We sell pool equipment to owners of family pools, many with a paddling area or a beach entry, and they want the floor cleaned without supervision.
We need a corded, tracked cleaning robot that drives over the pool floor, takes up dirt and keeps it on board.

1. Volume: 3,000 a year.
2. It works in water 0.2 to 5 m deep, climbs beach entries of 15 degrees and turns on the spot. Protection: IP68.
3. It travels at 10 m/min and draws 17 m3/h of water through its filter.
4. Our pool-side supply gives 24 V DC. The robot takes at most 140 W in normal work. The supply trips above 7.5 A, and must not trip when the pump runs and both tracks are blocked.
5. It mates with our floating cable: 9 mm thick, three cores, one of them for commands. Owners haul the robot in by it, so allow a pull of 200 N.
6. It holds 1 kg of dirt. The owner empties it without tools, and dirt must not fall out when the pump stops.
7. Without cable and float it fits a shelf bay 480 mm long, 480 mm wide and 250 mm high, and weighs at most 12 kg dry.
8. One person lifts it out full of water by a handle, which takes 200 N. A second handhold at the opposite end takes 100 N.
9. The water is at 6 to 35 °C, with up to 4 ppm of chlorine and 5,000 ppm of salt.
10. Whatever wears on the floor can be changed by a dealer with a screwdriver.
11. We are a plastics moulder with hand assembly. Our presses take parts up to 500 mm across, and we have no plastic welding.

## Design

**What the water and the owner ask**

Five metres of water press with 0.5 bar on anything dry. At the other limit, 0.2 m, the top of the robot stands out of the water and the pump must still be covered. On a 15 degree ramp a 10 kg robot out of the water needs 98 × sin 15° = 25 N. Turning on the spot drags 350 mm of track sideways: with a friction of 0.6 that is 0.6 × 98 × 350/4 = 5.1 N m, or 15 N at each track, 347 mm apart. The handle's 200 N is the robot plus about 10 kg of water.

**One dry box, hung above the dirt**

Three separately sealed motors would need three housings and sealed leads between them. I put two gearmotors, the pump motor and the control board in one box. Only two drive shafts, the pump's spigot and the cable socket pass its wall; every screw in the box and its lid ends in a blind boss or stays outside the seal.

The box lies across the middle with the pump shaft upright, so water enters below and leaves at the top. A filter basket loaded from above would have to share that place with the duct and the box. A bag loaded from below fills the room on both sides of the box and under it, a little over 4 litres. The price is that the owner tips the robot over to empty it.

The box and its lid are glass-filled PP. The roof is 3.5 mm thick over 86 mm: at 0.049 MPa its stress is 15 MPa with fixed edges and 22 MPa with free ones. A 39 mm strip of the lid carries 0.049 × 39 × 93²/8 = 2,070 N mm, about 36 MPa of compression at the tip of its 5.1 mm rib. Depth presses the lid shut, so the 18 screws mainly have to squeeze the O-ring, from 3 to 2.3 mm.

**Driving the track from high up**

A motor at an end roller would lie 37 mm above the floor, where the brushes and the bag's lid need the room. So the drive pulley sits at 110 mm, level with the box, and turns the belt's inner teeth. From there the belt would wrap it by only 41 degrees, under two teeth. Two guide pulleys press on the belt's back and raise this to about 155 degrees, six teeth.

The pulley has 14 teeth of 10.7 mm, so 67 rpm gives 10.0 m/min. The gearmotor's rated 2 N m at a radius of 23.8 mm gives 84 N per track, well above the ramp and the turn. The controller limits each track to 1.5 A, about 3.3 N m. The pull is then about 138 N, while the belt's fitted tension is only about 30 N, an estimate. Its slack side would let teeth climb out. A tensioner would add moving parts among grit; instead a shroud runs 0.8 mm over the lugs, and the teeth are 2.7 mm high, so they should stay in their grooves; this is to be tested.

A 4 mm cross pin carries the torque into a closed fork in the acetal pulley. At 3.3 N m each end presses with 3,300/14 = 236 N on about 6 × 4 mm, or 10 MPa. The pulley's outer end has its own bearing in the retaining plate.

**Rollers that can turn against each other**

Each end has one fixed 10 mm stainless axle with two independent halves on it, as the tracks run opposite ways in a turn. Each brush turns with its track wheel. A step-up gear would scrub harder but would run in dirty water. The brush is 84 mm across on a wheel of 61 mm pitch diameter, so its free tips move 37% faster than the robot travels. The fins reach 4.6 mm past the tracks, and must bend under the robot's weight in water, which isn't worked out yet.

**Moving 17 m3/h**

Two intake slots of 20 × 116 mm lie one behind the other, each in its own half of the width. They pass the flow at 1.0 m/s. A three-bladed propeller turns in a duct of about 71 mm. With a pitch of 46 mm at 2,800 rpm it would move 29 m3/h without slip; 17 leaves 41% for slip and resistance. I estimate 0.23 N m against the motor's rated 0.25. About 22 W of loss (3.7 A × 24 V less 67 W at the shaft) leaves mainly through the motor's aluminium spigot into the water. Two shaft seals in that spigot are rated 1 bar at 3,000 rpm.

The blades end 187 mm above the tread, 13 mm under the surface in 0.2 m of water. Air under the crown leaves through a notch in the duct above the blades. The crown has no other vent to the outside, which could feed the pump air.

The outlet grille's bars are only 22 mm above the blades, and through gaps of 9 mm a small child in the paddling area could get a finger into them. So two rings cross the twelve spokes and leave gaps of at most 5 mm, which a small child's test finger, 5.6 mm thick, can't pass. The grille's opening is 58 mm wide and about 1,680 mm² of it is free, so the water leaves at 2.8 m/s. What the close bars cost in flow and in motor torque is to be measured, as a throttled propeller turns harder.

Silicone flaps close the intakes when the flow stops. A guard round the box keeps the cloth off it, so the clean side stays open.

**Lifting and hauling**

The handle leans 40 degrees. One 4.8 mm screw through each leg ties the grip's cap to the shell. Four 4.2 mm screws tie the shell to the frame. With 200 N at the grip, 150 mm behind the middle, and screws 105 mm either side of it, each rear screw takes 200 × 255/210/2 = 121 N. The hood ends in an open arch that serves as the second handhold; the lift acts ahead of its four screws, 69 mm from the rear pair and 20 mm past the front pair, so each front screw takes 100 × 69/49/2 = 70 N. Four ports with rubber flaps drain the body.

Two finger latches hold the lid. Each blade springs 0.5 mm, then bears on its recess's roof close to the frame wall, so water on the lid bends it little further.

The cable is laid from above in a channel round the duct. Five teeth bite 1.2 mm into its jacket before it reaches the plug. I estimate over 250 N of hold.

**Materials and moulds**

At 3,000 a year, with parts under 500 mm, nearly everything is injection moulded. Visible skins are ASA for sunlight, the frame and bottom lid ABS, plain bearings acetal on stainless steel, tracks TPU and brushes TPE. Draft is mostly about 0.6 degrees, and steel that shuts on steel leans 3.2 degrees. In the grip and the axle brackets, which have several round fits in a row, one locates and the others are slots. The shell's two raked screw holes are drilled in a jig, which saves slides. Axles are turned, hoops bent, intake flaps die cut and the bag's panels cut and sewn. Motors, bearings, seals, socket and swivel are bought.

**Building and servicing it**

The motor unit is built and closed first, then screwed into the frame. Rollers, pulleys, tracks and side panels follow, then the finished top, and last the cable, outlet cover, guard, bag and lid. Leads inside the box have loops that let the lid with its board hang 100 mm below it. A brush unbuttons from its tube in place. A track takes longer: the shell covers the upper half of the retaining plate, so the cable is unplugged and the top comes off first, then the side panel and the plate.

**Check against the brief**

- Volume, presses, no welding: met; the largest moulding, the shell, is 420 × 418 mm of the 500 allowed.
- 5 m and IP68: not shown. The lid's 36 MPa must be set against the PP's creep strength at 35 °C, and the roof's openings and weld lines worked out; seals to be tested.
- 0.2 m: blades covered by 13 mm with the tracks down, 8 mm if the fins don't bend; to be tested.
- 15 degrees and turning: force met; grip on wet tiles to be tested.
- Speed: 10.0 m/min at 67 rpm leaves nothing for slip or the cable's voltage drop, so its length and core size must be asked of the buyer, and the gearmotor's 45:1 lowered to suit. Flow: to be tested.
- Power: (3.7 + 2 × 0.9 + 0.05) × 24 = 133 W by estimate. At the pump motor's full rated torque it would be about 141 W, so the pump's limit must come down from 4.0 to 3.9 A: (3.9 + 2 × 0.9 + 0.05) × 24 = 138 W. This is to be tested.
- Trip current: met by calculation, the limits to be tested. The controller holds each track to 1.5 A and the running pump to 4.0 A: 4.0 + 2 × 1.5 + 0.05 = 7.05 A, so the limits may scatter by 6% before the supply trips. With 4 N m at each track (1.83 A) the sum would be 3.7 + 2 × 1.83 + 0.05 = 7.41 A, only 0.09 A below the trip, and 7.7 A with the pump at its full rated torque. The pump may draw 5.5 A at the start, so the controller starts it while the tracks stand.
- 1 kg of dirt: room for it; to be tested. Emptying without tools: met. Dirt held by the flaps: to be tested.
- Size: met, 434 mm over the brushes, 418 mm wide, about 225 mm high.
- Mass: 10 kg by estimate, against 12; the parts' masses are still to be added up.
- Handle, handhold and cable pull: to be tested. The clamp and the three-pole plug suit the 9 mm cable; its command signal is yet to come from the buyer.
- Water: acetal, TPU and NBR are to be soaked in 4 ppm of chlorine at 35 °C, and the box's heat with all motors running calculated; bearings and seals to be tested in salt.
- Service: met with a screwdriver, but a track needs the top off.

The weak spots stay open: lip seals that wear, whose life I have yet to work out; a track without cords or tensioner, which needs one of them if it skips; mild scrubbing; and a pump motor with 8% of torque in hand, by estimate, or 5% once it is limited to 3.9 A. If that runs out, the impeller needs a finer pitch.

design.py (build123d, millimetres) builds the pieces and their assembly, and ends with product, the parts list, where each made piece names the folder of its shop programs. Its other words: bodies: what moves as one, the first standing still; joins: how the copies of a body hold; joints: a tree, each at 0 in the pose drawn; after: joints that move first; holds_by: the pair that keeps a setting, or hand, or load; lifted: off the floor for this move; stops: copies that meet at the end of a range; couples: gears, screws, belts and cables; rolls: how it runs on the floor; cables: drawn only; order: each copy with the way it comes from, and how far; show: about six seconds of the product at work; comes_out: pulls right out; slack: loose by nature, but captive; along: threaded on before the wire is fixed; in_place: wound, tied or threaded where it sits; limbs: a latch, tab or flap that bends as part of its piece; yearly: how many are made in a year; spec: the ratings, loads, sizes and flows of such a product; turn: leaves its place by turning; drives: what moves each axis; tools: tool points with their payload. Part 1 of 3:

FILE: design.py
"""Tracked pool cleaning robot: two track drives and a pump in a sealed box, a filter bag loaded from below."""
import math
from functools import cache

from build123d import *


# ---- Body: x from the handle to the hood, y across, z up from the tracks' tread
HALF_L, END_R, END_LEAN = 210, 8, 2
SIDE_Y, SIDE_BOW = 206, 3
SEAM_TOP, SEAM_R, SEAM_ANGLE, SEAM_GAP = 110, 170, 20, 0.2
STATIONS = (-210, -170, -100, 0, 100, 170, 210)
SHOULDER_Y = (201, 196, 189, 185, 190, 198, 202)
SHOULDER_Z = (89, 113, 157, 194, 177, 131, 91)
SHOULDER_R = (15, 22, 34, 44, 39, 27, 17)
CROWN = (3, 3, 7, 10, 10, 12, 13)
HUMP_X, HUMP_L, HUMP_Y, HUMP_H, HUMP_EDGE, HUMP_FADE = -60, 128, 173, 25, 8, (20, -150)
HOLLOW_X, HOLLOW_L, HOLLOW_Y, HOLLOW_DEPTH, HOLLOW_HORN = -123, 33, 79, 6, 30
SCOOP_X, SCOOP_Y, SCOOP_DEPTH = (130, 165, 198), 90, 5
SHELL_WALL, WALL, THIN, PLAY, DRAFT = 3.5, 3, 2.5, 0.25, 0.6
SHUT_OFF, SLOT_PLAY = 3.2, 0.6  # the lean where steel shuts on steel, and the length that a slot has over its hole
WALL_R, THIN_R, RIB_R, FEATHER_R = WALL / 2, THIN / 2, 0.6, 0.35  # inside corners of walls, thin walls and ribs, and rims that would run out to a knife edge
MOUTH_Y, MOUTH_Z, MOUTH_R = 191, 80, 12
RIM_GAP, TONGUE_H, TONGUE_T, TONGUE_PLAY, TONGUE_Z = 0.35, 8, 1.5, 0.15, 144
END_RAMPS, SIDE_RAMPS, GATE_AT, GATE_D = ((-1, 40, 144), (1, 40, 153)), ((-40, 174), (40, 177)), (-26, -38), 6

# ---- Shoulder panels
PLATE_OUTLINE = ((9, 170), (15, 185), (40, 189), (90, 189), (128, 184), (148, 170), (126, 153), (80, 148), (35, 148), (15, 156))
PLATE_T, PLATE_SCREW, PLATE_SEAT, PLATE_NOTCH = 2, (126, 171), 157, (10, 170)
POCKET_DEPTH, POCKET_WALL = PLATE_T + 0.15, 2.8
TAIL_SCREW, TAIL_SEAT, TAIL_BOSS, TAIL_FLOOR = (26, 170), 182, 6, 2  # a screw from inside holds each panel's far end down
GILL_X, GILL_PITCH, GILLS, GILL_Y, GILL_W, GILL_H = 18, 19, 5, 169, 30, 2.2

# ---- Outlet cover and hood
CANOPY_X = (-75, -35, 0, 50, 110, 160, 200)
CANOPY_Z = (207, 215, 217, 213, 200, 181, 160)
CANOPY_FOOT = (195, 202.5, 204.5, 201, 181, 149.5, 112.5)
COVER_X, COVER_L, COVER_Y, HOOD_FLARE, CANOPY_EDGE, CANOPY_CAMBER = 50, 116, 109, 17, (25, 40), 2.5
DROP_X, DROP_L, DROP_Y, DROP_H = 12, 58, 41, 5
JOINT_X, JOINT_R, HOOD_LIP = 80, 255, 5
NOSE_X, NOSE_Z, NOSE_LEAN, ARCH_Y, ARCH_Z, ARCH_R = 191, 114, 6, 95, 151, 26
VENT_X, VENT_Y, STEP_X, LOUVRE_X, LOUVRE_Y = 170, 78, 161, (73, 82), 91
FIELD_L, FIELD_Y, FIELD_FLARE, LINE_W, LINE_DEPTH, DROP_STEP = 106, 78, 10, 1.2, 0.5, 1.6
COVER_SCREWS, COVER_SEAT = ((-48, 0), (50, 58), (50, -58)), 204
HOOD_SCREWS = ((116, 65, 182), (165, 100, 151))
DUCT_R, DUCT_Z, GRILLE_Z, GRILLE_R, GRILLE_TOP, SPOKES = 35.3, 170, 206.5, 29, 214, 12
CABLE_D, CABLE_X, CABLE_Y, CABLE_Z, CABLE_RISE = 9, 8, 75, 204.5, 14
SPIRAL_WIRE, SPIRAL_R, SPIRAL_PITCH, SPIRAL_TURNS, SLOT_Y = 1.2, 5, 4.5, 12, 79
CHEEK_X, CHEEK_Y, CHEEK_Z = 7.8, (85, 98), 204
BLEED_W, BLEED_Z, BLEED_OUT, BLEED_PAD = 4.5, 197.5, 0.8, 9
WEB_Y, WEB_Z, WEB_T = (-11, 7), 201.5, 4  # between the duct and the clamp's well

# ---- The cable's way under the outlet cover
SOCKET_AT, SOCKET_Z, LEAD_Z, TOWER_D, GROMMET_D, BAY_R, BAY_Z = (14, -66), 185, 200, 31, 40, 23.5, 180
CLAMP_AT, CLAMP_SPAN, CLAMP_L, CLAMP_BORE, CLAMP_BITE, CLAMP_TOOTH = (57, -3), 11, 16, CABLE_D + 0.4, 1.2, 2
CHANNEL, CHANNEL_BEND, CHANNEL_W, CHANNEL_Z = (SOCKET_AT, (CLAMP_AT[0], -24), (CLAMP_AT[0], 19), (CABLE_X, 61), (CABLE_X, 84)), 30, 14, 194.5

# ---- Handle
RAKE, GRIP_Z, GRIP_X, GRIP_H = 40, 204, (-172, -128), 11
LEG_Y, LEG_R, LEG_FOOT_Z, LEG_FOOT_X, LEG_FOOT_Y = (104, 133), 14, 134, (-137, 4), (102, 178)
FOOT_AT, FOOT_L, FOOT_W, FOOT_T, FOOT_NOTCH = (26.5, 137), 52, 38, 1.6, (-120, 172, 149.5)
FOOT_TURN, WAIST_X, WAIST_H, WAIST_Y = 12, (-166, -132), 8, (50, 88)
LEG_SEAM, CAP_SEAM = 4, 93
TIE_AT, TIE_SOCKET, TIE_SEAT, GRIP_SCREW_Y, GRIP_SEAT = (-152, 119), 14, 46.5, (-84, -51, -17, 17, 51, 84), 6
GRIP_PILOT = GRIP_SCREW_Y[3]

# ---- Side panels
PANEL_IN, PANEL_LOW, CHINE_Y, CHINE_SLOPE = 191, 12, 193.5, 0.66
NOTCH_X, NOTCH_Z, PANEL_END_R = (158, 166), 20.5, 14
DISH_Z, DISH_R, DISH_FLAT, DISH_Y = -75, 155, 129, 200
EYE_Z, EYE_L, EYE_W = 36.5, 35, 16
TAB_X, TAB_Z, TAB_W, TAB_T = 111, 17.5, 9, 2
LEDGE, LIP = 5.8, 4

# ---- Tracks and rollers
AXLE_X, AXLE_Z, AXLE_D, AXLE_END, AXLE_CHAMFER = 175, 37.4, 10, 197, 1
TRACK_IN, TRACK_OUT, BELT_T, LUG_H, TOOTH_H, LUGS, FIRST_LUG = 162, 185, 3.5, 5, 2.7, 46, -6
TOOTH_PITCH, WHEEL_TEETH, DRIVE_TEETH = 10.7, 18, 14
GROOVE_R, BELT_PLAY = 0.7, 0.5
WHEEL_R, DRIVE_R = (n * TOOTH_PITCH / math.tau for n in (WHEEL_TEETH, DRIVE_TEETH))
DRIVE_Z, GUIDE_X, GUIDE_Z, GUIDE_R, STRETCH = 110, 52, 86, 16, 1.5
SHROUD_R = DRIVE_R + BELT_T / 2 + LUG_H + 0.8
FLANGE_R, FLANGE_Y = 33.5, (185.5, 189)
TUBE_R, BELL_R, BRUSH_Y, BELL_Y = 26, 31.8, (8, 153), (153.5, 156, 161.5)
STUD_D, STUD_HEAD, TAB_REACH, BARB_W, BARB_H, BARB_Y = 3.6, 6.4, 5, 7, 0.6, 11.5  # each brush turns with its track wheel
BRUSH_R, MAT_R, CROSS_R, FINS, FIN_PARTS, CROSS_FINS = 42, 29, 35, 12, 6, 10
RIDE = BRUSH_R - AXLE_Z
MAT_FLAT, MAT_SEAM = MAT_R * math.cos(math.pi / FINS), 90 - 180 / FINS
BEARING_Y, RETAINER_Y, BRACKET_Y, BRACKET_W, POST_X, POST_END = 169.5, 187, 190, 28, (55, 119), 178
PLUG_D, AXLE_THREAD, AXLE_CORE, AXLE_LEAD_IN, AXLE_TAPPED, AXLE_DRILLED, AXLE_SEAT = 16.5, 5, 4.2, 0.3, 12, 15, AXLE_END + 2.6

# ---- Frame, lid and bag
FRAME_X, FRAME_Y, FRAME_OUT, FRAME_LOW, LID_TOP, MOUNT_Z = 127, 153.5, 157.2, 9, 12, 64
PORT_X, PORT_Z, PORT_D = 91, 38, 27
LUG_AT, LUG_Z, LUG_W, LUG_REACH, GUSSET_X, GUSSET_H, MOUNT_AT = (105, 146), 146, 23.5, 6.7, 7.5, 28, (66, 144)
LID_X, LID_Y, LID_PLAY, LATCH_PLAY, RECESS_X = 130, 157, 0.7, 0.5, -40
LATCH_AT, LATCH_L, LATCH_W, LATCH_Z, LATCH_SWING = (-4, 122), 31.5, 12, (15, 17.6), 50
INTAKE_X, INTAKE_W, INTAKE_L, INTAKE_TOP, FLAP_T, FLAP_SCREW_X, FLAP_SCREW_Y = 79, 20, 116, 26, 1.5, 98, (10, 58, 106)
FLAP_R, FLAP_HOLE = 3, 5
FLAP_BOSS, FLAP_COLLAR = 7.6, 1.2  # a wide washer is screwed down on a collar in each of the flap's holes, which sets the rubber's squeeze
FLAP_X, FLAP_Y = (INTAKE_X - INTAKE_W / 2 - 3, FLAP_SCREW_X + 5), (-2.5, INTAKE_L + 2.5)
PIVOT_D, PIVOT_END = 6, LATCH_Z[0] - 1.2
COLLAR_X, COLLAR_Y, COLLAR_R, COLLAR_TOP = 126, 149.4, 20, 34
HEM_Z, HEM_T, HEM_BITE = (23, 31), 6.5, 0.5
BAG_Z, BAND_Z, BAG_T, SEAM_PLAY, SADDLE_X, SADDLE_Z, SADDLE_R, LOBE_R = (34.5, 114), (21, 45), 0.6, 0.1, 74, 45, 10, 14
HOOP_X, HOOP_Y, HOOP_D, HOOP_R, HOOP_TOP, HOOP_SPRING = 106, 130, 4, 20, 111, 1.5
GUARD_X, GUARD_Y, GUARD_Z, GUARD_T, GUARD_R, GUARD_SCREW = 63, 130, (51, 136), 2.3, 7, (30, 93.5)

# ---- Motor unit
BOX_X, BOX_Y, BOX_R, BOX_ROOF, BOX_WALL, BOX_FLANGE, BOX_RIM = 43, 128.5, 10, 148.5, 3.5, 4.4, 16.5
BOX_TOP = BOX_ROOF + BOX_WALL
MOTOR_FACE, MOTOR_FOOT, MOTOR_FOOT_T, MOTOR_SCREW_X, MOTOR_SCREW_BACK, SHAFT_END, PUMP_END = 127.3, 28, 4, 33.5, (9, 35), 153.5, 188
SPIGOT_D, SPIGOT_H, SPIGOT_PITCH, PUMP_RING, PEG_X, PEG_D = 32, 11.5, 1.5, 40, 31, 4
JOURNAL_D, SHAFT_D, SHAFT_CONE, SHAFT_FLAT, SEAL_D, SEAL_W, PILOT_D, SEAL_Y = 10, 8, 3, 3, 19, 7, 16, 131
PIN_D, PIN_L, PIN_Y, END_FLOAT, FORK_WALL = 4, 20, 146, 1.2, 3.5
FORK_HOLE_R = PIN_L / 2 + THIN + 1
CORD_D, GROOVE, GROOVE_DEPTH, LID_RIB, WASHER_T = 3, (2, 6), 2.3, 5.6, 0.8
BOX_SCREW_X, BOX_SCREW_Y, END_SCREW = 54, (-117, -78, -39, 0, 39, 78, 117), (22, 139.5)
BOX_SCREWS = [(s * BOX_SCREW_X, y) for s in (1, -1) for y in BOX_SCREW_Y] + [(sx * END_SCREW[0], sy * END_SCREW[1]) for sx in (1, -1) for sy in (1, -1)]
BOARD_AT, BOARD_SIZE, BOARD_HOLES, BOARD_T = (0, -82, 70), (76, 80), (33, 35), 1.6
SACHET = (36, 48, 20.5)
HEADERS = {"supply": (31, -16), "pump": (31, 14), "right": (-31, -16), "left": (-31, 14)}
BLADES, BLADE_R, BLADE_PITCH, BLADE_SPAN, BLADE_T, HUB_Z, HUB_R = 3, 34, 46, 92, 2.8, (170, 194), 7.5  # about 0.23 N m at 2800 rpm and 17 m3/h
FLOAT_AT, FLOAT_L, FLOAT_D, SWIVEL_AT, SWIVEL_D = (-60, 246, 28), 80, 56, (-160, 246, 13), 26  # the cable ends at its swivel

UP, DOWN, SIDES = (0, 0, 1), (0, 0, -1), (1, -1)
BOTTOM = (Align.CENTER, Align.CENTER, Align.MIN)
RAKED = Plane(origin=(0, 0, 0), x_dir=(math.cos(math.radians(RAKE)), 0, math.sin(math.radians(RAKE))), z_dir=(-math.sin(math.radians(RAKE)), 0, math.cos(math.radians(RAKE))))


# ================================================================ Features used throughout
def tan(degrees):
    return math.tan(math.radians(degrees))


def four(x, y, *z):
    return [(sx * x, sy * y, *z) for sx in SIDES for sy in SIDES]


def pin(at, way, d, length, draft=0.0):
    """A round pin of diameter d at its root, which narrows by the draft along way."""
    plane = Plane(origin=at, z_dir=way)
    return Solid.make_cone(d / 2, d / 2 - length * tan(draft), length, plane) if draft else Solid.make_cylinder(d / 2, length, plane)


def bosses(places, way, d, length, draft=DRAFT):
    add([pin(p, way, d, length, draft) for p in places])


def bores(places, way, d, length, draft=0.0):
    add([pin(p, way, d, length, draft) for p in places], mode=Mode.SUBTRACT)


def block(x0, x1, y0, y1, z0, z1):
    return Solid.make_box(abs(x1 - x0), abs(y1 - y0), abs(z1 - z0), Plane((min(x0, x1), min(y0, y1), min(z0, z1))))


def rib(a, b, z0, z1, thick, draft=DRAFT):
    """A drafted rib from a to b in plan, thick at z0."""
    a, b = Vector(*a), Vector(*b)
    way, less = (b - a).normalized(), abs(z1 - z0) * tan(draft)
    side = Vector(-way.Y, way.X)
    ring = lambda z, e: Wire.make_polygon([p + Vector(0, 0, z) for p in (a + way * e - side * (thick / 2 - e), b - way * e - side * (thick / 2 - e), b - way * e + side * (thick / 2 - e), a + way * e + side * (thick / 2 - e))])
    return Solid.make_loft([ring(z0, 0), ring(z1, less)], True)


def tub(x, y, r, z0, z1, draft=DRAFT, at=(0, 0)):
    """A block of half sizes x and y with round corners at z0, which narrows by the draft toward z1."""
    with BuildPart() as made:
        with BuildSketch(Plane.XY.offset(z0)), Locations(at):
            RectangleRounded(2 * x, 2 * y, r)
        extrude(amount=z1 - z0, taper=draft)
    return made.part.solid()


def stack(*rows):
    """A block through rectangles, each (x0, x1, y0, y1, z)."""
    return Solid.make_loft([Wire.make_polygon([(x0, y0, z), (x1, y0, z), (x1, y1, z), (x0, y1, z)]) for x0, x1, y0, y1, z in rows], True)


def half_section(profile):
    """A face in the xz plane through (radius, z); a third number rounds that corner."""
    face = Face(Wire.make_polygon([(r, 0, z) for r, z, *_ in profile]))
    for r, z, corner in (p for p in profile if len(p) > 2):
        face = face.fillet_2d(corner, face.vertices().sort_by_distance((r, 0, z))[:1])
    return face


def turned(*profile):
    """A body of revolution about z."""
    return Solid.revolve(half_section(profile), 360, Axis.Z)


def slotted(*profile):
    """A body of revolution about z, drawn out along y by SLOT_PLAY."""
    face = Pos(0, SLOT_PLAY / 2) * half_section(profile)
    half = Solid.revolve(face, 180, Axis((0, SLOT_PLAY / 2, 0), UP)).fuse(Solid.extrude(face, (0, -SLOT_PLAY, 0)))
    return half.fuse(Rot(0, 0, 180) * half)


def level(builder, z):
    """The edges that lie flat at this height."""
    return builder.edges().filter_by(lambda e: all(abs((e @ t).Z - z) < 0.001 for t in (0, 0.4, 1)))


def blend(builder, radius, where=lambda edge: True):
    """Rounds the inside corners that the last feature has made."""
    fillet(builder.edges(Select.NEW).filter_by(where), radius)


def polar(r, degrees):
    return r * math.cos(math.radians(degrees)), r * math.sin(math.radians(degrees))


# ================================================================ The sculpted skin
@cache
def through(stations, rows, x):
    """Each row's value at x, on the smooth curve through its values at the stations."""
    shares = [math.prod((x - b) / (a - b) for b in stations if b != a) for a in stations]
    return [sum(s * v for s, v in zip(shares, row)) for row in rows]


def faired(corners, t):
    """The point at t (0 to 1) of the cubic spline that is drawn inside these corners."""
    spans = len(corners) - 3
    k = min(max(int(t * spans), 0), spans - 1)
    knots = [min(max(i - 3, 0), spans) / spans for i in range(k, k + 8)]
    p = [complex(*c) for c in corners[k:k + 4]]
    for level in (1, 2, 3):
        p = [a + (b - a) * (t - knots[j + level]) / (knots[j + 4] - knots[j + level]) for j, (a, b) in enumerate(zip(p, p[1:]))]
    return p[0].real, p[0].imag


def ease(v):
    v = min(max(v, 0), 1)
    return v * v * (3 - 2 * v)


def steps(*runs):
    """Values from mark to mark: first mark, number of steps, next mark, and so on."""
    return [a + (b - a) * k / n for a, n, b in zip(runs[::2], runs[1::2], runs[2::2]) for k in range(n)] + [runs[-1]]


def seam(x):
    """Height of the arched joint between shell and side panel."""
    on_arc = min(abs(x), SEAM_R * math.sin(math.radians(SEAM_ANGLE)))
    return SEAM_TOP - SEAM_R + math.sqrt(SEAM_R ** 2 - on_arc ** 2) - (abs(x) - on_arc) * tan(SEAM_ANGLE)


def flank(x):
    return SIDE_Y + SIDE_BOW * (1 - (x / HALF_L) ** 2)


def deck(x, t):
    """The shell's section at x, from the crown (t = 0) to the seam (t = 1), with the hump, the hollow under the handle and the scoop under the hood."""
    y, z, r, crown = through(STATIONS, (SHOULDER_Y, SHOULDER_Z, SHOULDER_R, CROWN), x)
    w, foot = flank(x), seam(x)
    rise = 0.4 * (z - r - foot)
    y, z = faired([(0, z + crown), (0.35 * y, z + crown), (y - 1.3 * r, z + 0.55 * crown), (y, z), (w - 0.4 * (w - y), z - r), (w - 0.04 * rise, foot + rise), (w, foot)], t)
    inside = HUMP_L * (1 - ((max(HUMP_X - x, 0) / HUMP_L) ** 3 + (y / HUMP_Y) ** 4) ** (1 / 3))
    z += HUMP_H * ease((HUMP_FADE[0] - x) / (HUMP_FADE[0] - HUMP_FADE[1])) * (1 - (1 + math.exp(inside / 2)) ** (-2 / HUMP_EDGE))
    horn = HOLLOW_HORN / 2 * min(abs(y) / HOLLOW_Y, 1.2) ** 2
    z -= HOLLOW_DEPTH * ease((HOLLOW_L + horn - abs(x - HOLLOW_X - horn)) / 18 + 0.2) * ease((HOLLOW_Y - abs(y)) / 16 + 0.15)
    z -= SCOOP_DEPTH * ease((x - SCOOP_X[0]) / (SCOOP_X[1] - SCOOP_X[0])) * ease((SCOOP_X[2] - x) / 20) * ease((SCOOP_Y - abs(y)) / 20)
    return x, y, z


def canopy_width(x):
    return COVER_Y + HOOD_FLARE * (max(x - COVER_X, 0) / (NOSE_X - COVER_X)) ** 1.6


def canopy(x, t):
    """The common top of outlet cover and hood, from its middle (t = 0) to past the lip that lies on the shell (t = 1)."""
    half = canopy_width(x)
    y = (half + HOOD_LIP + 3) * t
    top, foot = through(CANOPY_X, (CANOPY_Z, CANOPY_FOOT), x)
    top += DROP_H * ease((x + 5) / 62) * ease((1 - math.hypot((x - DROP_X) / DROP_L, y / DROP_Y)) * 6 + 0.25) - CANOPY_CAMBER * (y / VENT_Y) ** 2
    inside = 1.3 * math.log1p(math.exp(half * (1 - math.hypot(max(COVER_X - x, 0) / COVER_L, y / half)) / 1.3))
    edge = CANOPY_EDGE[0] + (CANOPY_EDGE[1] - CANOPY_EDGE[0]) * ease((x - COVER_X) / (NOSE_X - COVER_X))
    return x, y, foot + (top - foot) * (1 - max(1 - inside / edge, 0) ** 2)


def sunk(surface, x, t, depth):
    """y and z of the point that lies depth under the surface, in the section at x."""
    at, h = x, 1e-3
    for _ in range(3):
        p, a, b = surface(at, t), surface(at + h, t), surface(at, t + h / 10)
        (ay, az), (by, bz) = ((a[1] - p[1]) / h, (a[2] - p[2]) / h), (b[1] - p[1], b[2] - p[2])
        n = (ay * bz - az * by, -bz, by)
        n = [v / math.hypot(*n) for v in n]
        y, z, at = p[1] - depth * n[1], p[2] - depth * n[2] + (at - x - depth * n[0]) * n[0] / max(n[2], 0.3), x + depth * n[0]
    return y, z


def curve(points):
    return Edge.make_spline(points, parameters=list(range(len(points))))


def sheet(sections):
    """A smooth face lofted through open sections."""
    return Shell.make_loft([Wire([curve(points)]) for points in sections]).face()


def lofted(sections):
    """A solid through open sections, each closed by its chord."""
    top = sheet(sections)
    middle = sections[len(sections) // 2]
    rims = [min(top.edges(), key=lambda e: e.distance_to(p)) for p in (middle[0], middle[-1])]
    ends = [Face(Wire([curve(points), Edge.make_line(points[-1], points[0])])) for points in (sections[0], sections[-1])]
    return Solid(Shell([top, Face.make_surface_from_curves(rims[0], rims[1].reversed()), *ends]))


def both_ways(half):
    return [(x, -y, z) for x, y, z in half[:0:-1]] + half


def leaned(x, y, z):
    return x - (x / HALF_L) ** 9 * tan(END_LEAN) * (z - seam(HALF_L)), y, z


@cache
def skin(depth):
    """The whole shell as a solid, or what lies depth inside it. Both run on past the seam."""
    r, straight = END_R - depth, HALF_L - END_R
    ends = [(straight + r * math.sin(a), r - r * math.cos(a)) for a in map(math.radians, (0, 20, 40, 60, 80))]
    rows = [(-x, e) for x, e in ends[::-1]] + [(x, 0) for x in steps(-198, 12, -150, 15, -60, 18, 168, 5, 198)] + ends
    sections = []
    for x, inset in rows:
        half = [sunk(deck, x, t, depth) for t in steps(0, 44, 1.04 if depth else 1.02)]
        (_, top), (wide, foot) = half[0], half[-1]
        sections.append(both_ways([leaned(x, y * (1 - inset / wide), z - 0.8 * inset * (z - foot) / (top - foot)) for y, z in half]))
    return lofted(sections)


@cache
def under(depth, x0, x1, t0, t1, surface=deck, ramp=0.0, step=5):
    """All that lies under a patch of the surface, from depth down; with t0 None the patch spans both sides."""
    sections = []
    for x in steps(x0, max(round((x1 - x0) / step), 4), x1):
        half = [leaned(x, *sunk(surface, x, t, depth + ramp * (x - x0))) for t in steps(t0 or 0, round((t1 - (t0 or 0)) * 50), t1)]
        sections.append(both_ways(half) if t0 is None else half)
    return Solid.extrude(sheet(sections), (0, 0, -260 if surface is deck else -120 - 5 * depth))


def under_plate(depth):
    return under(depth, -6, 165, 0.16, 0.72, step=9)


def under_foot(depth):
    return under(depth, -175, 15, 0.08, 0.62)


def under_canopy(depth):
    return under(depth, -100, 225, None, 0.3, step=6.5)


def cover_form(depth):
    return under(depth, -74, 86 + depth, None, 1, canopy, step=3.2)


def hood_form(depth):
    return under(depth, 48, 208, None, 1, canopy, step=5)


def other_side(shape):
    return shape.mirror(Plane.XZ)


def plate_prism(grow):
    """The shoulder panel's outline, drawn up through the shell."""
    outline = Wire([Edge.make_spline([(x, y, 120) for x, y in PLATE_OUTLINE], periodic=True)])
    edge = outline.edge()
    points = [edge.position_at(k / 40) + edge.tangent_at(k / 40).cross(Vector(DOWN)) * grow for k in range(40)]
    return Solid.extrude(Face(Wire([Edge.make_spline(points, periodic=True)])), (0, 0, 90))


def tie(down, side=1):
    """A point on the handle's tie screw, so far down from the grip's joint face."""
    return Vector(TIE_AT[0], side * TIE_AT[1], GRIP_Z) - RAKED.z_dir * down


def tie_seat(side, d, first, last):
    """An upright column of diameter d, between two planes square to the tie screw."""
    return pin(tie(TIE_SEAT, side) - Vector(0, 0, 40), UP, d, 80) & pin(tie(last, side), RAKED.z_dir, 4 * d, last - first)


def mouth(grow=0.0):
    with BuildPart() as made:
        with BuildSketch(Plane.YZ.offset(HALF_L - 14)) as opening:
            y, low, top = MOUTH_Y + grow, seam(HALF_L) - 20, MOUTH_Z + grow
            wide, narrow = y + 20 * tan(SHUT_OFF), y - (top - low - 20) * tan(SHUT_OFF)
            Polygon((-wide, low), (wide, low), (narrow, top), (-narrow, top), align=None)
            fillet(opening.vertices().group_by(Axis.Y)[-1], MOUTH_R + grow)
        extrude(amount=80)
        mirror(about=Plane.YZ)
    return made.part.solids()


def cable_slot(y0, y1, width):
    """So wide where the cable leaves, and drafted from above."""
    half = width / 2 + 15 * tan(DRAFT)
    return tub(half, (y1 - y0) / 2, half - 0.5, CABLE_Z + 15, CABLE_Z - 15, DRAFT, (CABLE_X, (y0 + y1) / 2))


@cache
def cable_well(wall, top):
    """Under the outlet cover: the bay where a hand reaches the plug, and the channel that leads the cable round the duct, through its clamp."""
    with BuildPart() as made:
        wide = wall + (top - CHANNEL_Z) * tan(DRAFT)
        with BuildSketch(Plane.XY.offset(top)):
            with BuildLine():
                FilletPolyline(*CHANNEL, radius=CHANNEL_BEND)
                offset(amount=CHANNEL_W / 2 + wide)
            make_face()
        extrude(amount=CHANNEL_Z - wall - top, taper=DRAFT)
        add([pin((*SOCKET_AT, BAY_Z - wall), UP, 2 * (BAY_R + wall), top - BAY_Z + wall, -DRAFT),
             tub(CLAMP_SPAN + 5.2 + wall, CLAMP_L / 2 + 2 + wall, 3 + wall, CHANNEL_Z - wall, top, -DRAFT, CLAMP_AT)])
    return made.part


def clamp_screws(z):
    return [(CLAMP_AT[0] + s * CLAMP_SPAN, CLAMP_AT[1], z) for s in SIDES]


def clamp_saddle():
    """Three notched ribs between the clamp's bosses; the clamp's two teeth press the cable in between them."""
    (x, y), pitch = CLAMP_AT, (CLAMP_L - CLAMP_TOOTH) / 2
    ribs = [rib((x - CLAMP_SPAN + 2, y + k * pitch), (x + CLAMP_SPAN - 2, y + k * pitch), CHANNEL_Z - 1, LEAD_Z - 0.5, CLAMP_TOOTH) for k in (-1, 0, 1)]
    notch = pin((x, y - CLAMP_L, LEAD_Z + CLAMP_BITE), (0, 1, 0), CABLE_D, 2 * CLAMP_L)
    return [*(r - notch for r in ribs), *(pin(p, UP, 7.6, LEAD_Z - CHANNEL_Z + 1, DRAFT) for p in clamp_screws(CHANNEL_Z - 1))]


def tongue():
    """Laps inside the frame's rim all round, so that the pump's suction draws the joint shut; eight ramps lead the rim over it."""
    flare = (TONGUE_Z - MOUNT_Z) * tan(0.55) - TONGUE_PLAY
    x, y = FRAME_X + flare, FRAME_Y + flare
    ring = tub(x, y, 4 + flare, TONGUE_Z, GRILLE_Z, -0.55) - tub(x - TONGUE_T, y - TONGUE_T, 4 + flare - TONGUE_T, TONGUE_Z - 1, GRILLE_Z + 1, 0.55)
    ramp = lambda out, at, z: stack((out - 5, out - 2.8, at - 0.7, at + 0.7, z), (out - 5.1, out - 0.1, at - 0.8, at + 0.8, z + 7), (out - 5.3, out + 0.05, at - 1, at + 1, z + 26))
    ramps = [Rot(0, 0, 90 - 90 * end) * ramp(x, s * at, z) for end, at, z in END_RAMPS for s in SIDES] + [Rot(0, 0, 90 * s) * ramp(y, -s * at, z) for at, z in SIDE_RAMPS for s in SIDES]
    return (ring - Pos(0, 0, -TONGUE_H) * skin(SHELL_WALL)).fuse(*ramps) & skin(SHELL_WALL - 1)


def pocket_backs(gap):
    """The wall steps in behind each shoulder panel's pocket."""
    back = (plate_prism(POCKET_WALL + gap) & under_plate(POCKET_DEPTH + 0.3)) - under_plate(POCKET_DEPTH + POCKET_WALL + gap)
    return [back, other_side(back)]


def bleed_notch():
    """Opens the duct's wall just under the roof, above the blades: trapped air leaves by the outlet, and the pump can draw none in."""
    return rib((0, DUCT_R - 1), (0, DUCT_R + WALL + BLEED_OUT), GRILLE_Z + 1, BLEED_Z, BLEED_W, SHUT_OFF)


def shell_sockets():
    """What is sunk into the shell from above."""
    pocket = plate_prism(PLAY + 0.15) - under_plate(POCKET_DEPTH)
    pocket += pin((*PLATE_SCREW, PLATE_SEAT), UP, 11.6, 20, -DRAFT)
    pocket += [pin((*TAIL_SCREW, TAIL_SEAT), UP, TAIL_BOSS + 1.2, 20, -DRAFT), pin((*TAIL_SCREW, TAIL_SEAT), DOWN, 3.4, TAIL_FLOOR + 1)]
    pilots = [pin((PLATE_SCREW[0], s * PLATE_SCREW[1], PLATE_SEAT), DOWN, 2.3, 9) for s in SIDES] + [pin((*p, COVER_SEAT), DOWN, 2.8, 12) for p in COVER_SCREWS]
    dimples = [Solid.make_sphere(4.5, Plane((FOOT_NOTCH[0], s * FOOT_NOTCH[1], FOOT_NOTCH[2]))) for s in SIDES]
    return [pocket, other_side(pocket), cable_well(0, GRILLE_TOP), *pilots, *dimples, *(tie_seat(s, 16, TIE_SEAT - 12, TIE_SEAT) for s in SIDES)]


@cache
def make_shell(drilled=True):
    hood_seats = [(x, s * y, z) for x, y, z in HOOD_SCREWS for s in SIDES]
    with BuildPart() as shell:
        add(skin(0))
        add(side(1) * below_seam(0, -SIDE_Y - 20, SIDE_Y + 20), mode=Mode.SUBTRACT)
        add(skin(SHELL_WALL), mode=Mode.SUBTRACT)
        add(mouth(), mode=Mode.SUBTRACT)
        backs = pocket_backs(0)
        add(backs)
        add(tongue())
        # Duct round the impeller, seats of the cover, hood and handle, and the bosses that stand on the frame
        posts = [pin((x, y, LUG_Z + SHELL_WALL), UP, 8.2, 40, -DRAFT) & (under_foot(1.2) if x < 0 else under_plate(1.2)) for x, y in four(*LUG_AT) if y > 0]
        posts.append(tie_seat(1, 21, TIE_SEAT - 12, TIE_SEAT + SHELL_WALL) & under_foot(1.2))
        posts.append(Pos(*PLATE_SCREW, PLATE_SEAT) * turned((0, -11), (3.2, -11), (3.4, -2), (7.4, -2), (7.6, 16), (0, 16)) & under_plate(1.2))
        posts.append(pin((*TAIL_SCREW, TAIL_SEAT - TAIL_FLOOR), UP, TAIL_BOSS + 2 * THIN, 20, -DRAFT) & under_plate(1.2))
        add([turned((DUCT_R, GRILLE_Z), (DUCT_R + WALL, GRILLE_Z), (DUCT_R + WALL + 0.1, GRILLE_Z - 4), (DUCT_R + WALL - 0.2, DUCT_Z), (DUCT_R, DUCT_Z)),
             *posts, *map(other_side, posts), cable_well(THIN, GRILLE_TOP) & under_canopy(1.2),
             *(pin((*p, COVER_SEAT), DOWN, 7.6, 14, DRAFT) for p in COVER_SCREWS), *(pin(p, DOWN, 7.6, 7.5, DRAFT) for p in clamp_screws(CHANNEL_Z - 1)),
             pin((*GATE_AT, GRILLE_Z - 6), UP, GATE_D + 0.6, 6, DRAFT), pin((0, DUCT_R + WALL, GRILLE_Z), DOWN, BLEED_PAD, WALL, -DRAFT),
             rib(*((DUCT_R + WALL, y) for y in WEB_Y), WEB_Z, CHANNEL_Z - THIN, WEB_T),
             *(pin((x, y, z - 12), UP, 11.4, 12, DRAFT) for x, y, z in hood_seats)])
        pilots = [pin((x, y, LUG_Z), UP, 3.5, 40, DRAFT) & (under_foot(SHELL_WALL) if x < 0 else under_plate(SHELL_WALL + 1)) for x, y in four(*LUG_AT) if y > 0]
        add([turned((0, DUCT_Z - 1), (DUCT_R + 1.4, DUCT_Z - 1), (DUCT_R + 0.4, DUCT_Z + 1), (DUCT_R - 0.05, GRILLE_Z + 5), (0, GRILLE_Z + 5)),
             pin((*SOCKET_AT, BAY_Z), DOWN, GROMMET_D, 2 * THIN), bleed_notch(),  # the socket's way up and the air's way out
             *pilots, *map(other_side, pilots),
             *(Pos(x, y, z) * turned((0, -20), (3.9, -20), (3.7, -2.2), (1.9, -2.2), (1.9, 1), (0, 1)) for x, y, z in hood_seats),
             *(tie_seat(s, 13, TIE_SEAT + SHELL_WALL, TIE_SEAT + 12) for s in SIDES)], mode=Mode.SUBTRACT)
        add(shell_sockets(), mode=Mode.SUBTRACT)
        add(clamp_saddle())
        bores(clamp_screws(LEAD_Z), DOWN, 2.8, 11.5, DRAFT)
        rims = [back.faces().filter_by(lambda f: f.normal_at().Z < -0.5).sort_by(SortBy.AREA)[-1].outer_wire() for back in backs]
        fillet([e for e in shell.edges() if abs((e @ 0.5).Y) > COVER_Y and any(rim.distance_to(e @ 0.5) < 0.01 for rim in rims)], FEATHER_R)
        pocket_edges = shell.edges().filter_by(lambda e: e.is_closed and abs((e @ 0.5).Y) > COVER_Y).sort_by(SortBy.LENGTH)[-4:]
        fillet(pocket_edges.sort_by(Axis.Z)[-2:], FEATHER_R)  # the lips of the shoulder panels' pockets
        if drilled:
            bores([tie(TIE_SEAT - 1, s) for s in SIDES], -RAKED.z_dir, 5.2, SHELL_WALL + 2)
    return shell.part


def plate_well():
    return Pos(*PLATE_SCREW, PLATE_SEAT) * turned((0, -1), (1.6, -1), (1.6, 1.6), (3.4, 1.6), (3.7, 20), (0, 20))


@cache
def make_shoulder_panel_left():
    with BuildPart() as panel:
        add(plate_prism(0))
        add(under_plate(0), mode=Mode.INTERSECT)
        for k in range(GILLS):
            x, wide = GILL_X + k * GILL_PITCH, GILL_W - 1.5 * k
            ramp = under(-GILL_H - 0.2, x - 2, x + GILL_PITCH + 2, 0.2, 0.62, ramp=(GILL_H + 0.5) / GILL_PITCH)
            add(ramp & tub(GILL_PITCH, wide / 2, wide / 2 - 0.5, 130, 200, 0, (x + GILL_PITCH, GILL_Y + 0.5 * k)))
        add(under_plate(PLATE_T), mode=Mode.SUBTRACT)
        fillet(panel.faces().filter_by(lambda f: f.normal_at().Z < -0.5).sort_by(SortBy.AREA)[-1].edges(), FEATHER_R)
        add(pin((*PLATE_SCREW, PLATE_SEAT), UP, 10.8, 20, -DRAFT) & under_plate(0.6))
        add(pin((*TAIL_SCREW, TAIL_SEAT), UP, TAIL_BOSS, 20, -DRAFT) & under_plate(0.6))
        blend(panel, RIB_R)
        add([plate_well(), pin((*PLATE_NOTCH, 170), UP, 7, 30), pin((*TAIL_SCREW, TAIL_SEAT), UP, 2.4, 10, DRAFT)], mode=Mode.SUBTRACT)
    return panel.part


def make_shoulder_panel_right():
    with BuildPart() as panel:
        add(make_shoulder_panel_left())
        mirror(about=Plane.XZ, mode=Mode.REPLACE)
    return panel.part


def canopy_plan():
    """The outline of cover and hood, drawn up through the shell."""
    half = [(COVER_X - COVER_L * math.cos(a), COVER_Y * math.sin(a)) for a in steps(0, 9, math.pi / 2)]
    half += [(x, canopy_width(x) + HOOD_LIP * ease((x - JOINT_X) / (NOSE_X - JOINT_X - 20))) for x in steps(COVER_X + 20, 7, NOSE_X + 10)]
    rim = Edge.make_spline(both_ways([(x, y, NOSE_Z - 25) for x, y in half]))
    return Solid.extrude(Face(Wire([rim, Edge.make_line(rim @ 1, rim @ 0)])), (0, 0, 140))


def field(grow):
    """The glossy middle of cover and hood, drawn up through them."""
    half = [(COVER_X - (FIELD_L + grow) * math.cos(a), (FIELD_Y + grow) * math.sin(a)) for a in steps(0, 9, math.pi / 2)]
    half += [(x, FIELD_Y + grow + FIELD_FLARE * ((x - COVER_X) / (STEP_X - COVER_X)) ** 1.3) for x in steps(COVER_X + 20, 5, STEP_X + 0.5)]
    rim = Edge.make_spline(both_ways([(x, y, NOSE_Z) for x, y in half]))
    return Solid.extrude(Face(Wire([rim, Edge.make_line(rim @ 1, rim @ 0)])), (0, 0, 120))


def field_line(form):
    """The line between the glossy middle and the matt shoulders."""
    return field(LINE_W / 2) - field(-LINE_W / 2) - form(LINE_DEPTH)


def drop_crest():
    """The crisp edge of the drop that rises ahead of the grille."""
    with BuildPart() as made:
        with BuildSketch(Plane.XY.offset(GRILLE_Z)), Locations((DROP_X, 0)):
            Ellipse(DROP_L - 3, DROP_Y - 1)
        extrude(amount=20)
    start = DROP_X - DROP_Y / 2
    return (made.part & under(0.6, start, JOINT_X, None, 0.42, canopy, ramp=-(DROP_STEP + 0.6) / (DROP_X + DROP_L - start), step=3.2)) - cover_form(WALL / 2)


def joint_drum(grow):
    """Outlet cover inside, hood outside."""
    return pin((JOINT_X - JOINT_R, 0, 60), UP, 2 * (JOINT_R + grow), 170)


def cover_openings():
    return [turned((0, GRILLE_Z), (DUCT_R - 0.1, GRILLE_Z), (DUCT_R + 0.25, GRILLE_TOP + 1), (DUCT_R + 4, GRILLE_TOP + 6), (0, GRILLE_TOP + 6)),
            cable_slot(SLOT_Y, 120, 2 * SPIRAL_R + SPIRAL_WIRE - 0.6), block(-DUCT_R - 4, -DUCT_R + 1, -1.7, 1.7, GRILLE_Z, GRILLE_Z + 4.3),
            *(Pos(*p, COVER_SEAT) * turned((0, -1), (1.9, -1), (1.9, 2), (3.7, 2), (3.9, 15), (0, 15)) for p in COVER_SCREWS)]


def cheeks(half):
    """The block that the cable's slot parts into two cheeks; its ends lean, where the steel in the slot shuts on the core."""
    top = GRILLE_TOP + 2
    less, lean = ((top - CHEEK_Z) * tan(angle) for angle in (DRAFT, SHUT_OFF))
    return stack((CABLE_X - half, CABLE_X + half, *CHEEK_Y, top), (CABLE_X - half + less, CABLE_X + half - less, CHEEK_Y[0] + lean, CHEEK_Y[1] - lean, CHEEK_Z))


@cache
def make_outlet_cover():
    with BuildPart() as cover:
        add(cover_form(0))
        add(canopy_plan() & joint_drum(-PLAY), mode=Mode.INTERSECT)
        add(under_canopy(-PLAY), mode=Mode.SUBTRACT)
        add(cover_form(WALL), mode=Mode.SUBTRACT)
        hanging = [pin((0, 0, GRILLE_Z + 2), UP, 2 * (DUCT_R + THIN), 12, -DRAFT), *(pin((*p, COVER_SEAT), UP, 11, 15, -DRAFT) for p in COVER_SCREWS), cheeks(CHEEK_X)]
        add([*(h & cover_form(WALL / 2) for h in hanging), drop_crest()])
        add(field_line(cover_form), mode=Mode.SUBTRACT)
        add(cover_openings(), mode=Mode.SUBTRACT)
    return cover.part


def nose(inset):
    """All that lies behind the hood's front face."""
    with BuildPart() as made:
        with BuildSketch(Plane.XZ) as side:
            front = lambda z: (NOSE_X - inset - (z - NOSE_Z) * tan(NOSE_LEAN), z)
            Polygon((0, 60), front(60), front(230), (0, 230), align=None)
        extrude(amount=170, both=True)
    return made.part


def arch(grow=0.0):
    with BuildPart() as made:
        with BuildSketch(Plane.YZ.offset(NOSE_X - 21)) as opening:
            y, top = ARCH_Y + grow, ARCH_Z + grow
            Polygon((-y - 2, NOSE_Z - 30), (y + 2, NOSE_Z - 30), (y - 3, top), (-y + 3, top), align=None)
            fillet(opening.vertices().group_by(Axis.Y)[-1], ARCH_R + grow)
        extrude(amount=70)
    return made.part


def hood_openings():
    return [tub(1.6, VENT_Y, 1.5, 140, 200, 0, (VENT_X, 0)), *(tub(1.8, 9, 1.7, 170, GRILLE_TOP + 5, 0, (x, s * LOUVRE_Y)) for x in LOUVRE_X for s in SIDES),
            tub(1, FIELD_Y + FIELD_FLARE + 1.2, 0.9, 140, 200, 0, (STEP_X, 0)) - hood_form(0.9)]


def hood_body(depth, inset, radius):
    """All that lies so far under the hood's top and behind its front face, with a round brow between the two."""
    with BuildPart() as made:
        add(hood_form(depth))
        add(nose(inset), mode=Mode.INTERSECT)
        fillet([e for e in made.edges() if e.geom_type == GeomType.BSPLINE and e.center().X > NOSE_X - 30 and e.length > 2 * COVER_Y and e.center().Z > NOSE_Z], radius)
    return made.part


@cache
def make_hood():
    seats = [(x, s * y, z) for x, y, z in HOOD_SCREWS for s in SIDES]
    with BuildPart() as hood:
        add(hood_body(0, 0, 4))
        add(canopy_plan(), mode=Mode.INTERSECT)
        add(hood_body(WALL, WALL + 0.8, WALL_R), mode=Mode.SUBTRACT)
        add([under_canopy(-PLAY), joint_drum(PLAY), arch()], mode=Mode.SUBTRACT)
        add([pin(p, UP, 7, 30, -DRAFT) & hood_form(WALL / 2) for p in seats])
        blend(hood, RIB_R)
        add([*hood_openings(), *(pin(p, UP, 2.9, 30, DRAFT) & hood_form(WALL - 0.6) for p in seats)], mode=Mode.SUBTRACT)
        add(field_line(hood_form), mode=Mode.SUBTRACT)
    return hood.part


def make_grille():
    with BuildPart() as grille:
        add(turned((DUCT_R - 2.6, -1.5), (DUCT_R - 0.6, -1.5), (DUCT_R - 0.2, -1), (DUCT_R - 0.2, 0), (DUCT_R + 3.5, 0), (DUCT_R + 3.5, 2), (DUCT_R - 0.3, 2), (DUCT_R - 0.4, GRILLE_TOP - GRILLE_Z),
                   (DUCT_R - 1.6, GRILLE_TOP - GRILLE_Z), (GRILLE_R, 4), (GRILLE_R, 2), (GRILLE_R + 1, 2), (DUCT_R - 2.7, 3.6)))
        # Two rings leave no gap over 5 between the spokes, too narrow for a small child's finger (5.6)
        add([*(turned((r - 0.9, 2), (r + 0.9, 2), (r + 0.75, 5), (r - 0.75, 5)) for r in (16.5, 23.2)), turned((0, 2), (4, 2), (3.8, 5), (0, 5.5))])
        add(block(-DUCT_R - 3, -DUCT_R + 1, -1.5, 1.5, 1, 4))  # key
        add([rib(polar(3, a), polar(GRILLE_R + 1, a), 2, 4.6, 1.8, 3) for a in range(0, 360, 360 // SPOKES)])
    return grille.part


# ================================================================ Handle
def leg_form(inset, corner=0.0):
    with BuildPart() as made:
        for z, (x0, x1), (y0, y1), r in ((GRIP_Z, GRIP_X, LEG_Y, LEG_R), (LEG_FOOT_Z, LEG_FOOT_X, LEG_FOOT_Y, 2.5 * LEG_R)):
            x0, x1, y0, y1 = x0 + 1.15 * inset, x1 - 2.1 * inset, y0 + inset, y1 - 1.2 * inset
            with BuildSketch(Plane.XY.offset(z)), Locations(((x0 + x1) / 2, (y0 + y1) / 2)):
                RectangleRounded(x1 - x0, y1 - y0, r - 1.2 * inset)
        loft(ruled=True)
        if inset:
            split(bisect_by=Plane.XY.offset(GRIP_Z - inset), keep=Keep.BOTTOM)
        if corner:
            fillet(made.faces().sort_by(Axis.Z)[-1].edges(), corner)
    return made.part

def leg_socket():
    return Location(Plane(origin=tie(0), z_dir=RAKED.z_dir)) * turned((0, -TIE_SEAT - 1), (2.7, -TIE_SEAT - 1), (3.1, -TIE_SOCKET), (5.1, -TIE_SOCKET), (5.3, 8), (0, 8))


@cache
def make_handle_leg_left():
    with BuildPart() as leg:
        with BuildSketch(RAKED.offset(160)), Locations(FOOT_AT):
            Ellipse(FOOT_L, FOOT_W, FOOT_TURN)
        outline = extrude(amount=120)
        add(under_foot(-FOOT_T - PLAY), mode=Mode.INTERSECT)
        add(leg_form(0))
        add(outline, mode=Mode.INTERSECT)  # the leg ends at the foot's rim
        add([leg_form(THIN, THIN_R), under_foot(-PLAY)], mode=Mode.SUBTRACT)
        sole, instep = (leg.faces().filter_by(lambda f: s * f.normal_at().dot(RAKED.z_dir) > 0.5).sort_by(SortBy.AREA)[-1] for s in (-1, 1))
        fillet(instep.inner_wires()[0].edges(), THIN_R)
        fillet([e for e in leg.edges() if e in sole.outer_wire().edges()], FEATHER_R)
        line = Location(RAKED) * block(LEG_SEAM - LINE_W / 2, LEG_SEAM + LINE_W / 2, TIE_AT[1], SIDE_Y, 150, 300)
        add(line - leg_form(LINE_DEPTH) - under_foot(-FOOT_T - PLAY - 1), mode=Mode.SUBTRACT)
        tube = Location(Plane(origin=tie(0), z_dir=RAKED.z_dir)) * turned((0, -TIE_SEAT), (4.8, -TIE_SEAT), (5.2, -TIE_SOCKET - THIN, THIN_R), (7.2, -TIE_SOCKET - THIN), (7.45, 8), (0, 8))
        add(tube & block(-200, 0, 0, 200, 0, GRIP_Z - 1))
        blend(leg, THIN_R)
        add([leg_socket(), pin(Vector(*FOOT_NOTCH) - RAKED.z_dir * 8, RAKED.z_dir, 9, 20)], mode=Mode.SUBTRACT)
    return leg.part


def make_handle_leg_right():
    with BuildPart() as leg:
        add(make_handle_leg_left())
        mirror(about=Plane.XZ, mode=Mode.REPLACE)
    return leg.part


@cache
def grip_form(way, inset):
    """The cap (way 1) or the trough under it (-1): round on one side, and raked like the legs on the other."""
    end = LEG_Y[1] if way > 0 else LEG_Y[0] - 0.5
    if way > 0:
        rows = [(y, 0, 0) for y in steps(0, 14, end - LEG_R - 4)] + [(end - LEG_R + (LEG_R - inset) * math.sin(a), (LEG_R - inset) * (1 - math.cos(a)), 1 - math.cos(a) ** 0.6) for a in map(math.radians, (0, 20, 40, 55, 68, 78))]
    else:
        rows = [(y, 0, 0) for y in steps(0, 14, end - inset)]
    sections = []
    for y, narrower, lower in [(-y, n, k) for y, n, k in rows[:0:-1]] + rows:
        out = ease((abs(y) - WAIST_Y[0]) / (WAIST_Y[1] - WAIST_Y[0]))
        x0, x1 = (a + (b - a) * out for a, b in zip(WAIST_X, GRIP_X))
        high = (WAIST_H + (GRIP_H - WAIST_H) * out if way > 0 else WAIST_H + 5 + 4 * out) - inset
        high, past = high * (1 - lower), 1.0 if inset else 0.0
        a, b = (x0 + inset + narrower, x1 - 1.5 * inset - narrower) if way > 0 else (x1 - inset, x0 + 1.5 * inset)
        corners = [(a, -past), (a, 0.6 * high), (a + way * 0.45 * high, high), ((a + b) / 2 - way * 0.3 * high, high), (b - way * 1.1 * high, high), (b - way * 0.55 * high, 0.55 * high), (b + way * past, -past)]
        sections.append([(x, y * (1 - h * tan(3) / end), GRIP_Z + way * h) for x, h in (faired(corners, t) for t in steps(0, 16, 1))])
    return lofted(sections)


def grip_screw(y, down):
    return Vector(TIE_AT[0] + 1, y, GRIP_Z) - RAKED.z_dir * down


def spine(half, root, tip, thick):
    """A rib along the grip's screws."""
    return Location(Plane(origin=grip_screw(0, 0), x_dir=RAKED.x_dir, z_dir=RAKED.z_dir)) * rib((0, -half), (0, half), root, tip, thick)


def cap_seams(way):
    return [block(-200, -100, s * CAP_SEAM - LINE_W / 2, s * CAP_SEAM + LINE_W / 2, GRIP_Z, GRIP_Z + way * 30) - grip_form(way, LINE_DEPTH) for s in SIDES]


def cap_slots():
    return [Location(Plane(origin=(TIE_AT[0] - 4, s * (LEG_Y[0] - 2), GRIP_Z + GRIP_H), x_dir=RAKED.x_dir, z_dir=RAKED.z_dir)) * block(-1.5, 1.5, -7, 7, -7, 5) for s in SIDES]


@cache
def make_grip_cap():
    with BuildPart() as cap:
        add(grip_form(1, 0))
        add([grip_form(1, THIN), *cap_seams(1)], mode=Mode.SUBTRACT)
        # Six bosses plug into the grip and carry the shear, so that the two bend as one tube
        reach, room = (grip_form(1, inset).fuse(block(-200, -100, -150, 150, 150, GRIP_Z - 0.5)) for inset in (1.2, THIN - 0.3))
        add([reach & b for b in (*(pin(tie(TIE_SOCKET, s), RAKED.z_dir, 9.8, TIE_SOCKET + 22, -DRAFT) for s in SIDES), *(pin(grip_screw(y, GRIP_SEAT), RAKED.z_dir, 7, 27, -DRAFT) for y in GRIP_SCREW_Y))])
        add(grip_form(1, 1.2) & spine(TIE_AT[1] - 3.5, 18, 1.2, 1.9))
        add([*cap_slots(), *(pin(tie(TIE_SOCKET, s), RAKED.z_dir, 4, TIE_SOCKET + 9.5, DRAFT) for s in SIDES), *(room & pin(grip_screw(y, GRIP_SEAT), RAKED.z_dir, 2.9, 20, DRAFT) for y in GRIP_SCREW_Y)], mode=Mode.SUBTRACT)
    return cap.part


def trough_wells():
    """A socket for each of the cap's bosses, and under it the well of its screw. One round socket sets the cap; the others are slots along the grip, which take up the two mouldings' shrinkage."""
    socket, well = ((0, -8), (4.1, -8), (4, -3.5), (3.58, -2.9), (3.55, 0), (1.9, 0), (1.9, 2.2), (0, 2.2)), turned((0, 2.2), (3.7, 2.2), (4, 28), (0, 28))
    return [Location(Plane(origin=grip_screw(y, GRIP_SEAT), x_dir=RAKED.x_dir, z_dir=-RAKED.z_dir)) * (turned if y == GRIP_PILOT else slotted)(*socket).fuse(well) for y in GRIP_SCREW_Y]


@cache
def make_grip():
    with BuildPart() as grip:
        add(grip_form(-1, 0))
        add(grip_form(-1, THIN), mode=Mode.SUBTRACT)
        fillet([e for e in grip.edges(Select.LAST) if e.center().Z < GRIP_Z - THIN], THIN_R)  # inside each end wall
        add(cap_seams(-1), mode=Mode.SUBTRACT)
        add(grip_form(-1, 1.2) & spine(GRIP_SCREW_Y[-1] - 4.5, -25, 3 - GRIP_SEAT, 2.3))
        blend(grip, RIB_R, lambda e: e.length > GRIP_H)
        add([grip_form(-1, 1.2) & pin(grip_screw(y, GRIP_SEAT - 3.5), -RAKED.z_dir, 11.2, 28, -DRAFT) for y in GRIP_SCREW_Y])
        add(trough_wells(), mode=Mode.SUBTRACT)
    return grip.part


# ================================================================ Side panel. From here on, side pieces have y up and z out from the robot's middle.
def arch_line(rise):
    """The seam from right to left, raised so far."""
    knee = SEAM_R * math.sin(math.radians(SEAM_ANGLE))
    at = lambda x: (x, seam(x) + rise)
    return [Edge.make_line(at(HALF_L + 30), at(knee)), Edge.make_three_point_arc(at(knee), at(0), at(-knee)), Edge.make_line(at(-knee), at(-HALF_L - 30))]


def below_seam(rise, z0, z1, draft=0.0):
    line = arch_line(rise)
    corners = [line[-1] @ 1, (-HALF_L - 30, -30), (HALF_L + 30, -30), line[0] @ 0]
    return Pos(0, 0, z0) * Solid.extrude(Face(Wire([*line, *(Edge.make_line(a, b) for a, b in zip(corners, corners[1:]))])), (0, (z0 - z1) * tan(draft), z1 - z0))


def panel_plan(inset, lean=0.8):
    """The body's outline from above, with its bow and round corners; its ends spread by lean toward the robot's middle."""
    with BuildPart() as made:
        with BuildSketch(Plane.XZ.offset(-SEAM_TOP - 20)) as plan:
            x = HALF_L - inset
            with BuildLine():
                ThreePointArc((x, flank(x) - inset), (0, flank(0) - inset), (-x, flank(x) - inset))
                Polyline((-x, flank(x) - inset), (-x - lean, PANEL_IN - 30), (x + lean, PANEL_IN - 30), (x, flank(x) - inset))
            make_face()
            fillet(plan.vertices().group_by(Axis.Y)[-1], END_R - inset)
        extrude(amount=SEAM_TOP + 40)
    return made.part


def panel_form(inset):
    with BuildPart() as made:
        with BuildSketch(Plane.XY.offset(PANEL_IN - (2 if inset else 0))) as outline:
            x, top = HALF_L + 1, SEAM_TOP + 10
            lower = [(x, top), (x, NOTCH_Z), (NOTCH_X[1], NOTCH_Z), (NOTCH_X[0], PANEL_LOW)]
            Polygon(*[(-a, b) for a, b in lower], *lower[::-1], align=None)
            fillet([v for v in outline.vertices() if abs(abs(v.X) - x) < 0.1 and v.Y < SEAM_TOP], PANEL_END_R)
            fillet([v for v in outline.vertices() if abs(abs(v.X) - NOTCH_X[1]) < 0.1], 6)
            if inset:
                offset(amount=-0.8 * inset, kind=Kind.INTERSECTION)
        extrude(amount=22, taper=1)
        add(panel_plan(inset), mode=Mode.INTERSECT)
        add(below_seam(-SEAM_GAP - inset, PANEL_IN - 5, PANEL_IN + 30, 0.8), mode=Mode.INTERSECT)
        split(bisect_by=Plane(origin=(0, PANEL_LOW, CHINE_Y - 1.2 * inset), z_dir=(0, -CHINE_SLOPE, 1)), keep=Keep.BOTTOM)
        with BuildSketch(Plane.XZ.offset(-DISH_Z)):
            with BuildLine():
                floor, rim = DISH_Y - inset, DISH_R + 0.4 * inset
                Line((0, floor), (DISH_FLAT, floor))
                TangentArc((DISH_FLAT, floor), (rim - 2, floor + 6.5), tangent=(1, 0))
                Polyline((rim - 2, floor + 6.5), (rim + 3, floor + 13), (0, floor + 13), (0, floor))
            make_face()
        revolve(axis=Axis((0, DISH_Z, 0), UP), mode=Mode.SUBTRACT)
    return made.part


def panel_windows():
    return [tub(EYE_W / 2 - 1.6, EYE_L / 2 - 2.3, EYE_W / 2 - 1.7, PANEL_IN - 5, DISH_Y + 5, 0, (0, EYE_Z)), *(block(s * TAB_X - 5, s * TAB_X + 5, TAB_Z - 1.3, TAB_Z + 1.3, PANEL_IN - 5, DISH_Y + 5) for s in SIDES)]


def behind_ledge():
    """The steel behind the ledge that the shell stands on; it shuts on the cavity at each end."""
    plan = panel_plan(LEDGE, (SIDE_Y - LEDGE - PANEL_IN + 30) * tan(SHUT_OFF))
    return (plan & block(-HALF_L, HALF_L, AXLE_Z, SEAM_TOP + 40, 0, SIDE_Y + 10)) - below_seam(-8, 0, SIDE_Y + 20)


@cache
def make_side_panel():
    with BuildPart() as room:
        add(panel_form(THIN))
        dish_rim = room.edges().filter_by(lambda e: e.length > DISH_R and e.center().Z > DISH_Y and e.center().Y < DISH_Z + DISH_R + THIN)
        chine = room.faces().filter_by(Plane(origin=(0, 0, 0), z_dir=(0, -CHINE_SLOPE, 1)))[0]
        fillet(dish_rim + chine.edges(), THIN_R)
    with BuildPart() as panel:
        add(panel_form(0))
        add(room.part, mode=Mode.SUBTRACT)
        add(behind_ledge(), mode=Mode.SUBTRACT)
        # The lip that the shell comes down over
        band = (below_seam(LIP, PANEL_IN, SIDE_Y + 10) - below_seam(-2, PANEL_IN - 1, SIDE_Y + 11)) & block(-AXLE_X - 15, AXLE_X + 15, 0, SEAM_TOP + 10, 0, SIDE_Y + 20)
        add((band & panel_plan(SHELL_WALL + 0.7)) - panel_plan(LEDGE))
        add(panel_windows(), mode=Mode.SUBTRACT)
    return panel.part


def make_side_eye():
    with BuildPart() as eye:
        add(tub(EYE_W / 2, EYE_L / 2, EYE_W / 2 - 0.1, DISH_Y, DISH_Y + 2))
        fillet(eye.edges().group_by(Axis.Z)[-1], 1.2)
        add(tub(EYE_W / 2 - 1.8, EYE_L / 2 - 2.5, EYE_W / 2 - 1.9, DISH_Y, DISH_Y - 6))
        add(tub(EYE_W / 2 - 3, EYE_L / 2 - 3.8, EYE_W / 2 - 3.1, DISH_Y + 2, DISH_Y - 4, 1), mode=Mode.SUBTRACT)
        with BuildSketch(Plane.XY.offset(DISH_Y - 4)):
            Ellipse(3.2, EYE_L / 2 - 5.5)
            split(bisect_by=Plane.YZ)
        bar = revolve(axis=Axis((0, 0, DISH_Y - 4), (0, 1, 0)), revolution_arc=-180, mode=Mode.PRIVATE)
        add(scale(bar, (1, 1, 2.1), about=(0, 0, DISH_Y - 4), mode=Mode.PRIVATE))
        bosses([(0, 0, DISH_Y - 6)], DOWN, 8.6, DISH_Y - 6 - POST_END)
        bores([(0, 0, POST_END)], UP, 3.5, DISH_Y - 2 - POST_END, DRAFT)
    return eye.part


# ================================================================ Track and rollers
@cache
def belt_runs():
    """The belt's pitch line: for each wheel its centre, signed radius, the headings on and off it, and the length run before it.
    It is drawn as moulded, STRETCH into each end wheel and guide pulley, which stretches it by 1% and gives about 30 N of tension."""
    end, back = AXLE_X - STRETCH, STRETCH - (GUIDE_R + LUG_H + BELT_T / 2)
    wheels = [((end, AXLE_Z), WHEEL_R), ((GUIDE_X, GUIDE_Z), back), ((0, DRIVE_Z), DRIVE_R), ((-GUIDE_X, GUIDE_Z), back), ((-end, AXLE_Z), WHEEL_R)]
    runs, heading, length = [], 0.0, end - FIRST_LUG
    for (c, r), (d, q) in zip(wheels, wheels[1:] + wheels[:1]):
        gap = math.dist(c, d)
        off = math.atan2(d[1] - c[1], d[0] - c[0]) - math.asin((q - r) / gap)
        off = heading + math.copysign((math.copysign(1, r) * (off - heading)) % math.tau, r)
        runs.append((c, r, heading, off, length))
        length, heading = length + r * (off - heading) + math.sqrt(gap ** 2 - (q - r) ** 2), off
    return runs, length - (end - FIRST_LUG)


def on_wheel(c, r, heading):
    return Vector(c[0] + r * math.sin(heading), c[1] - r * math.cos(heading))
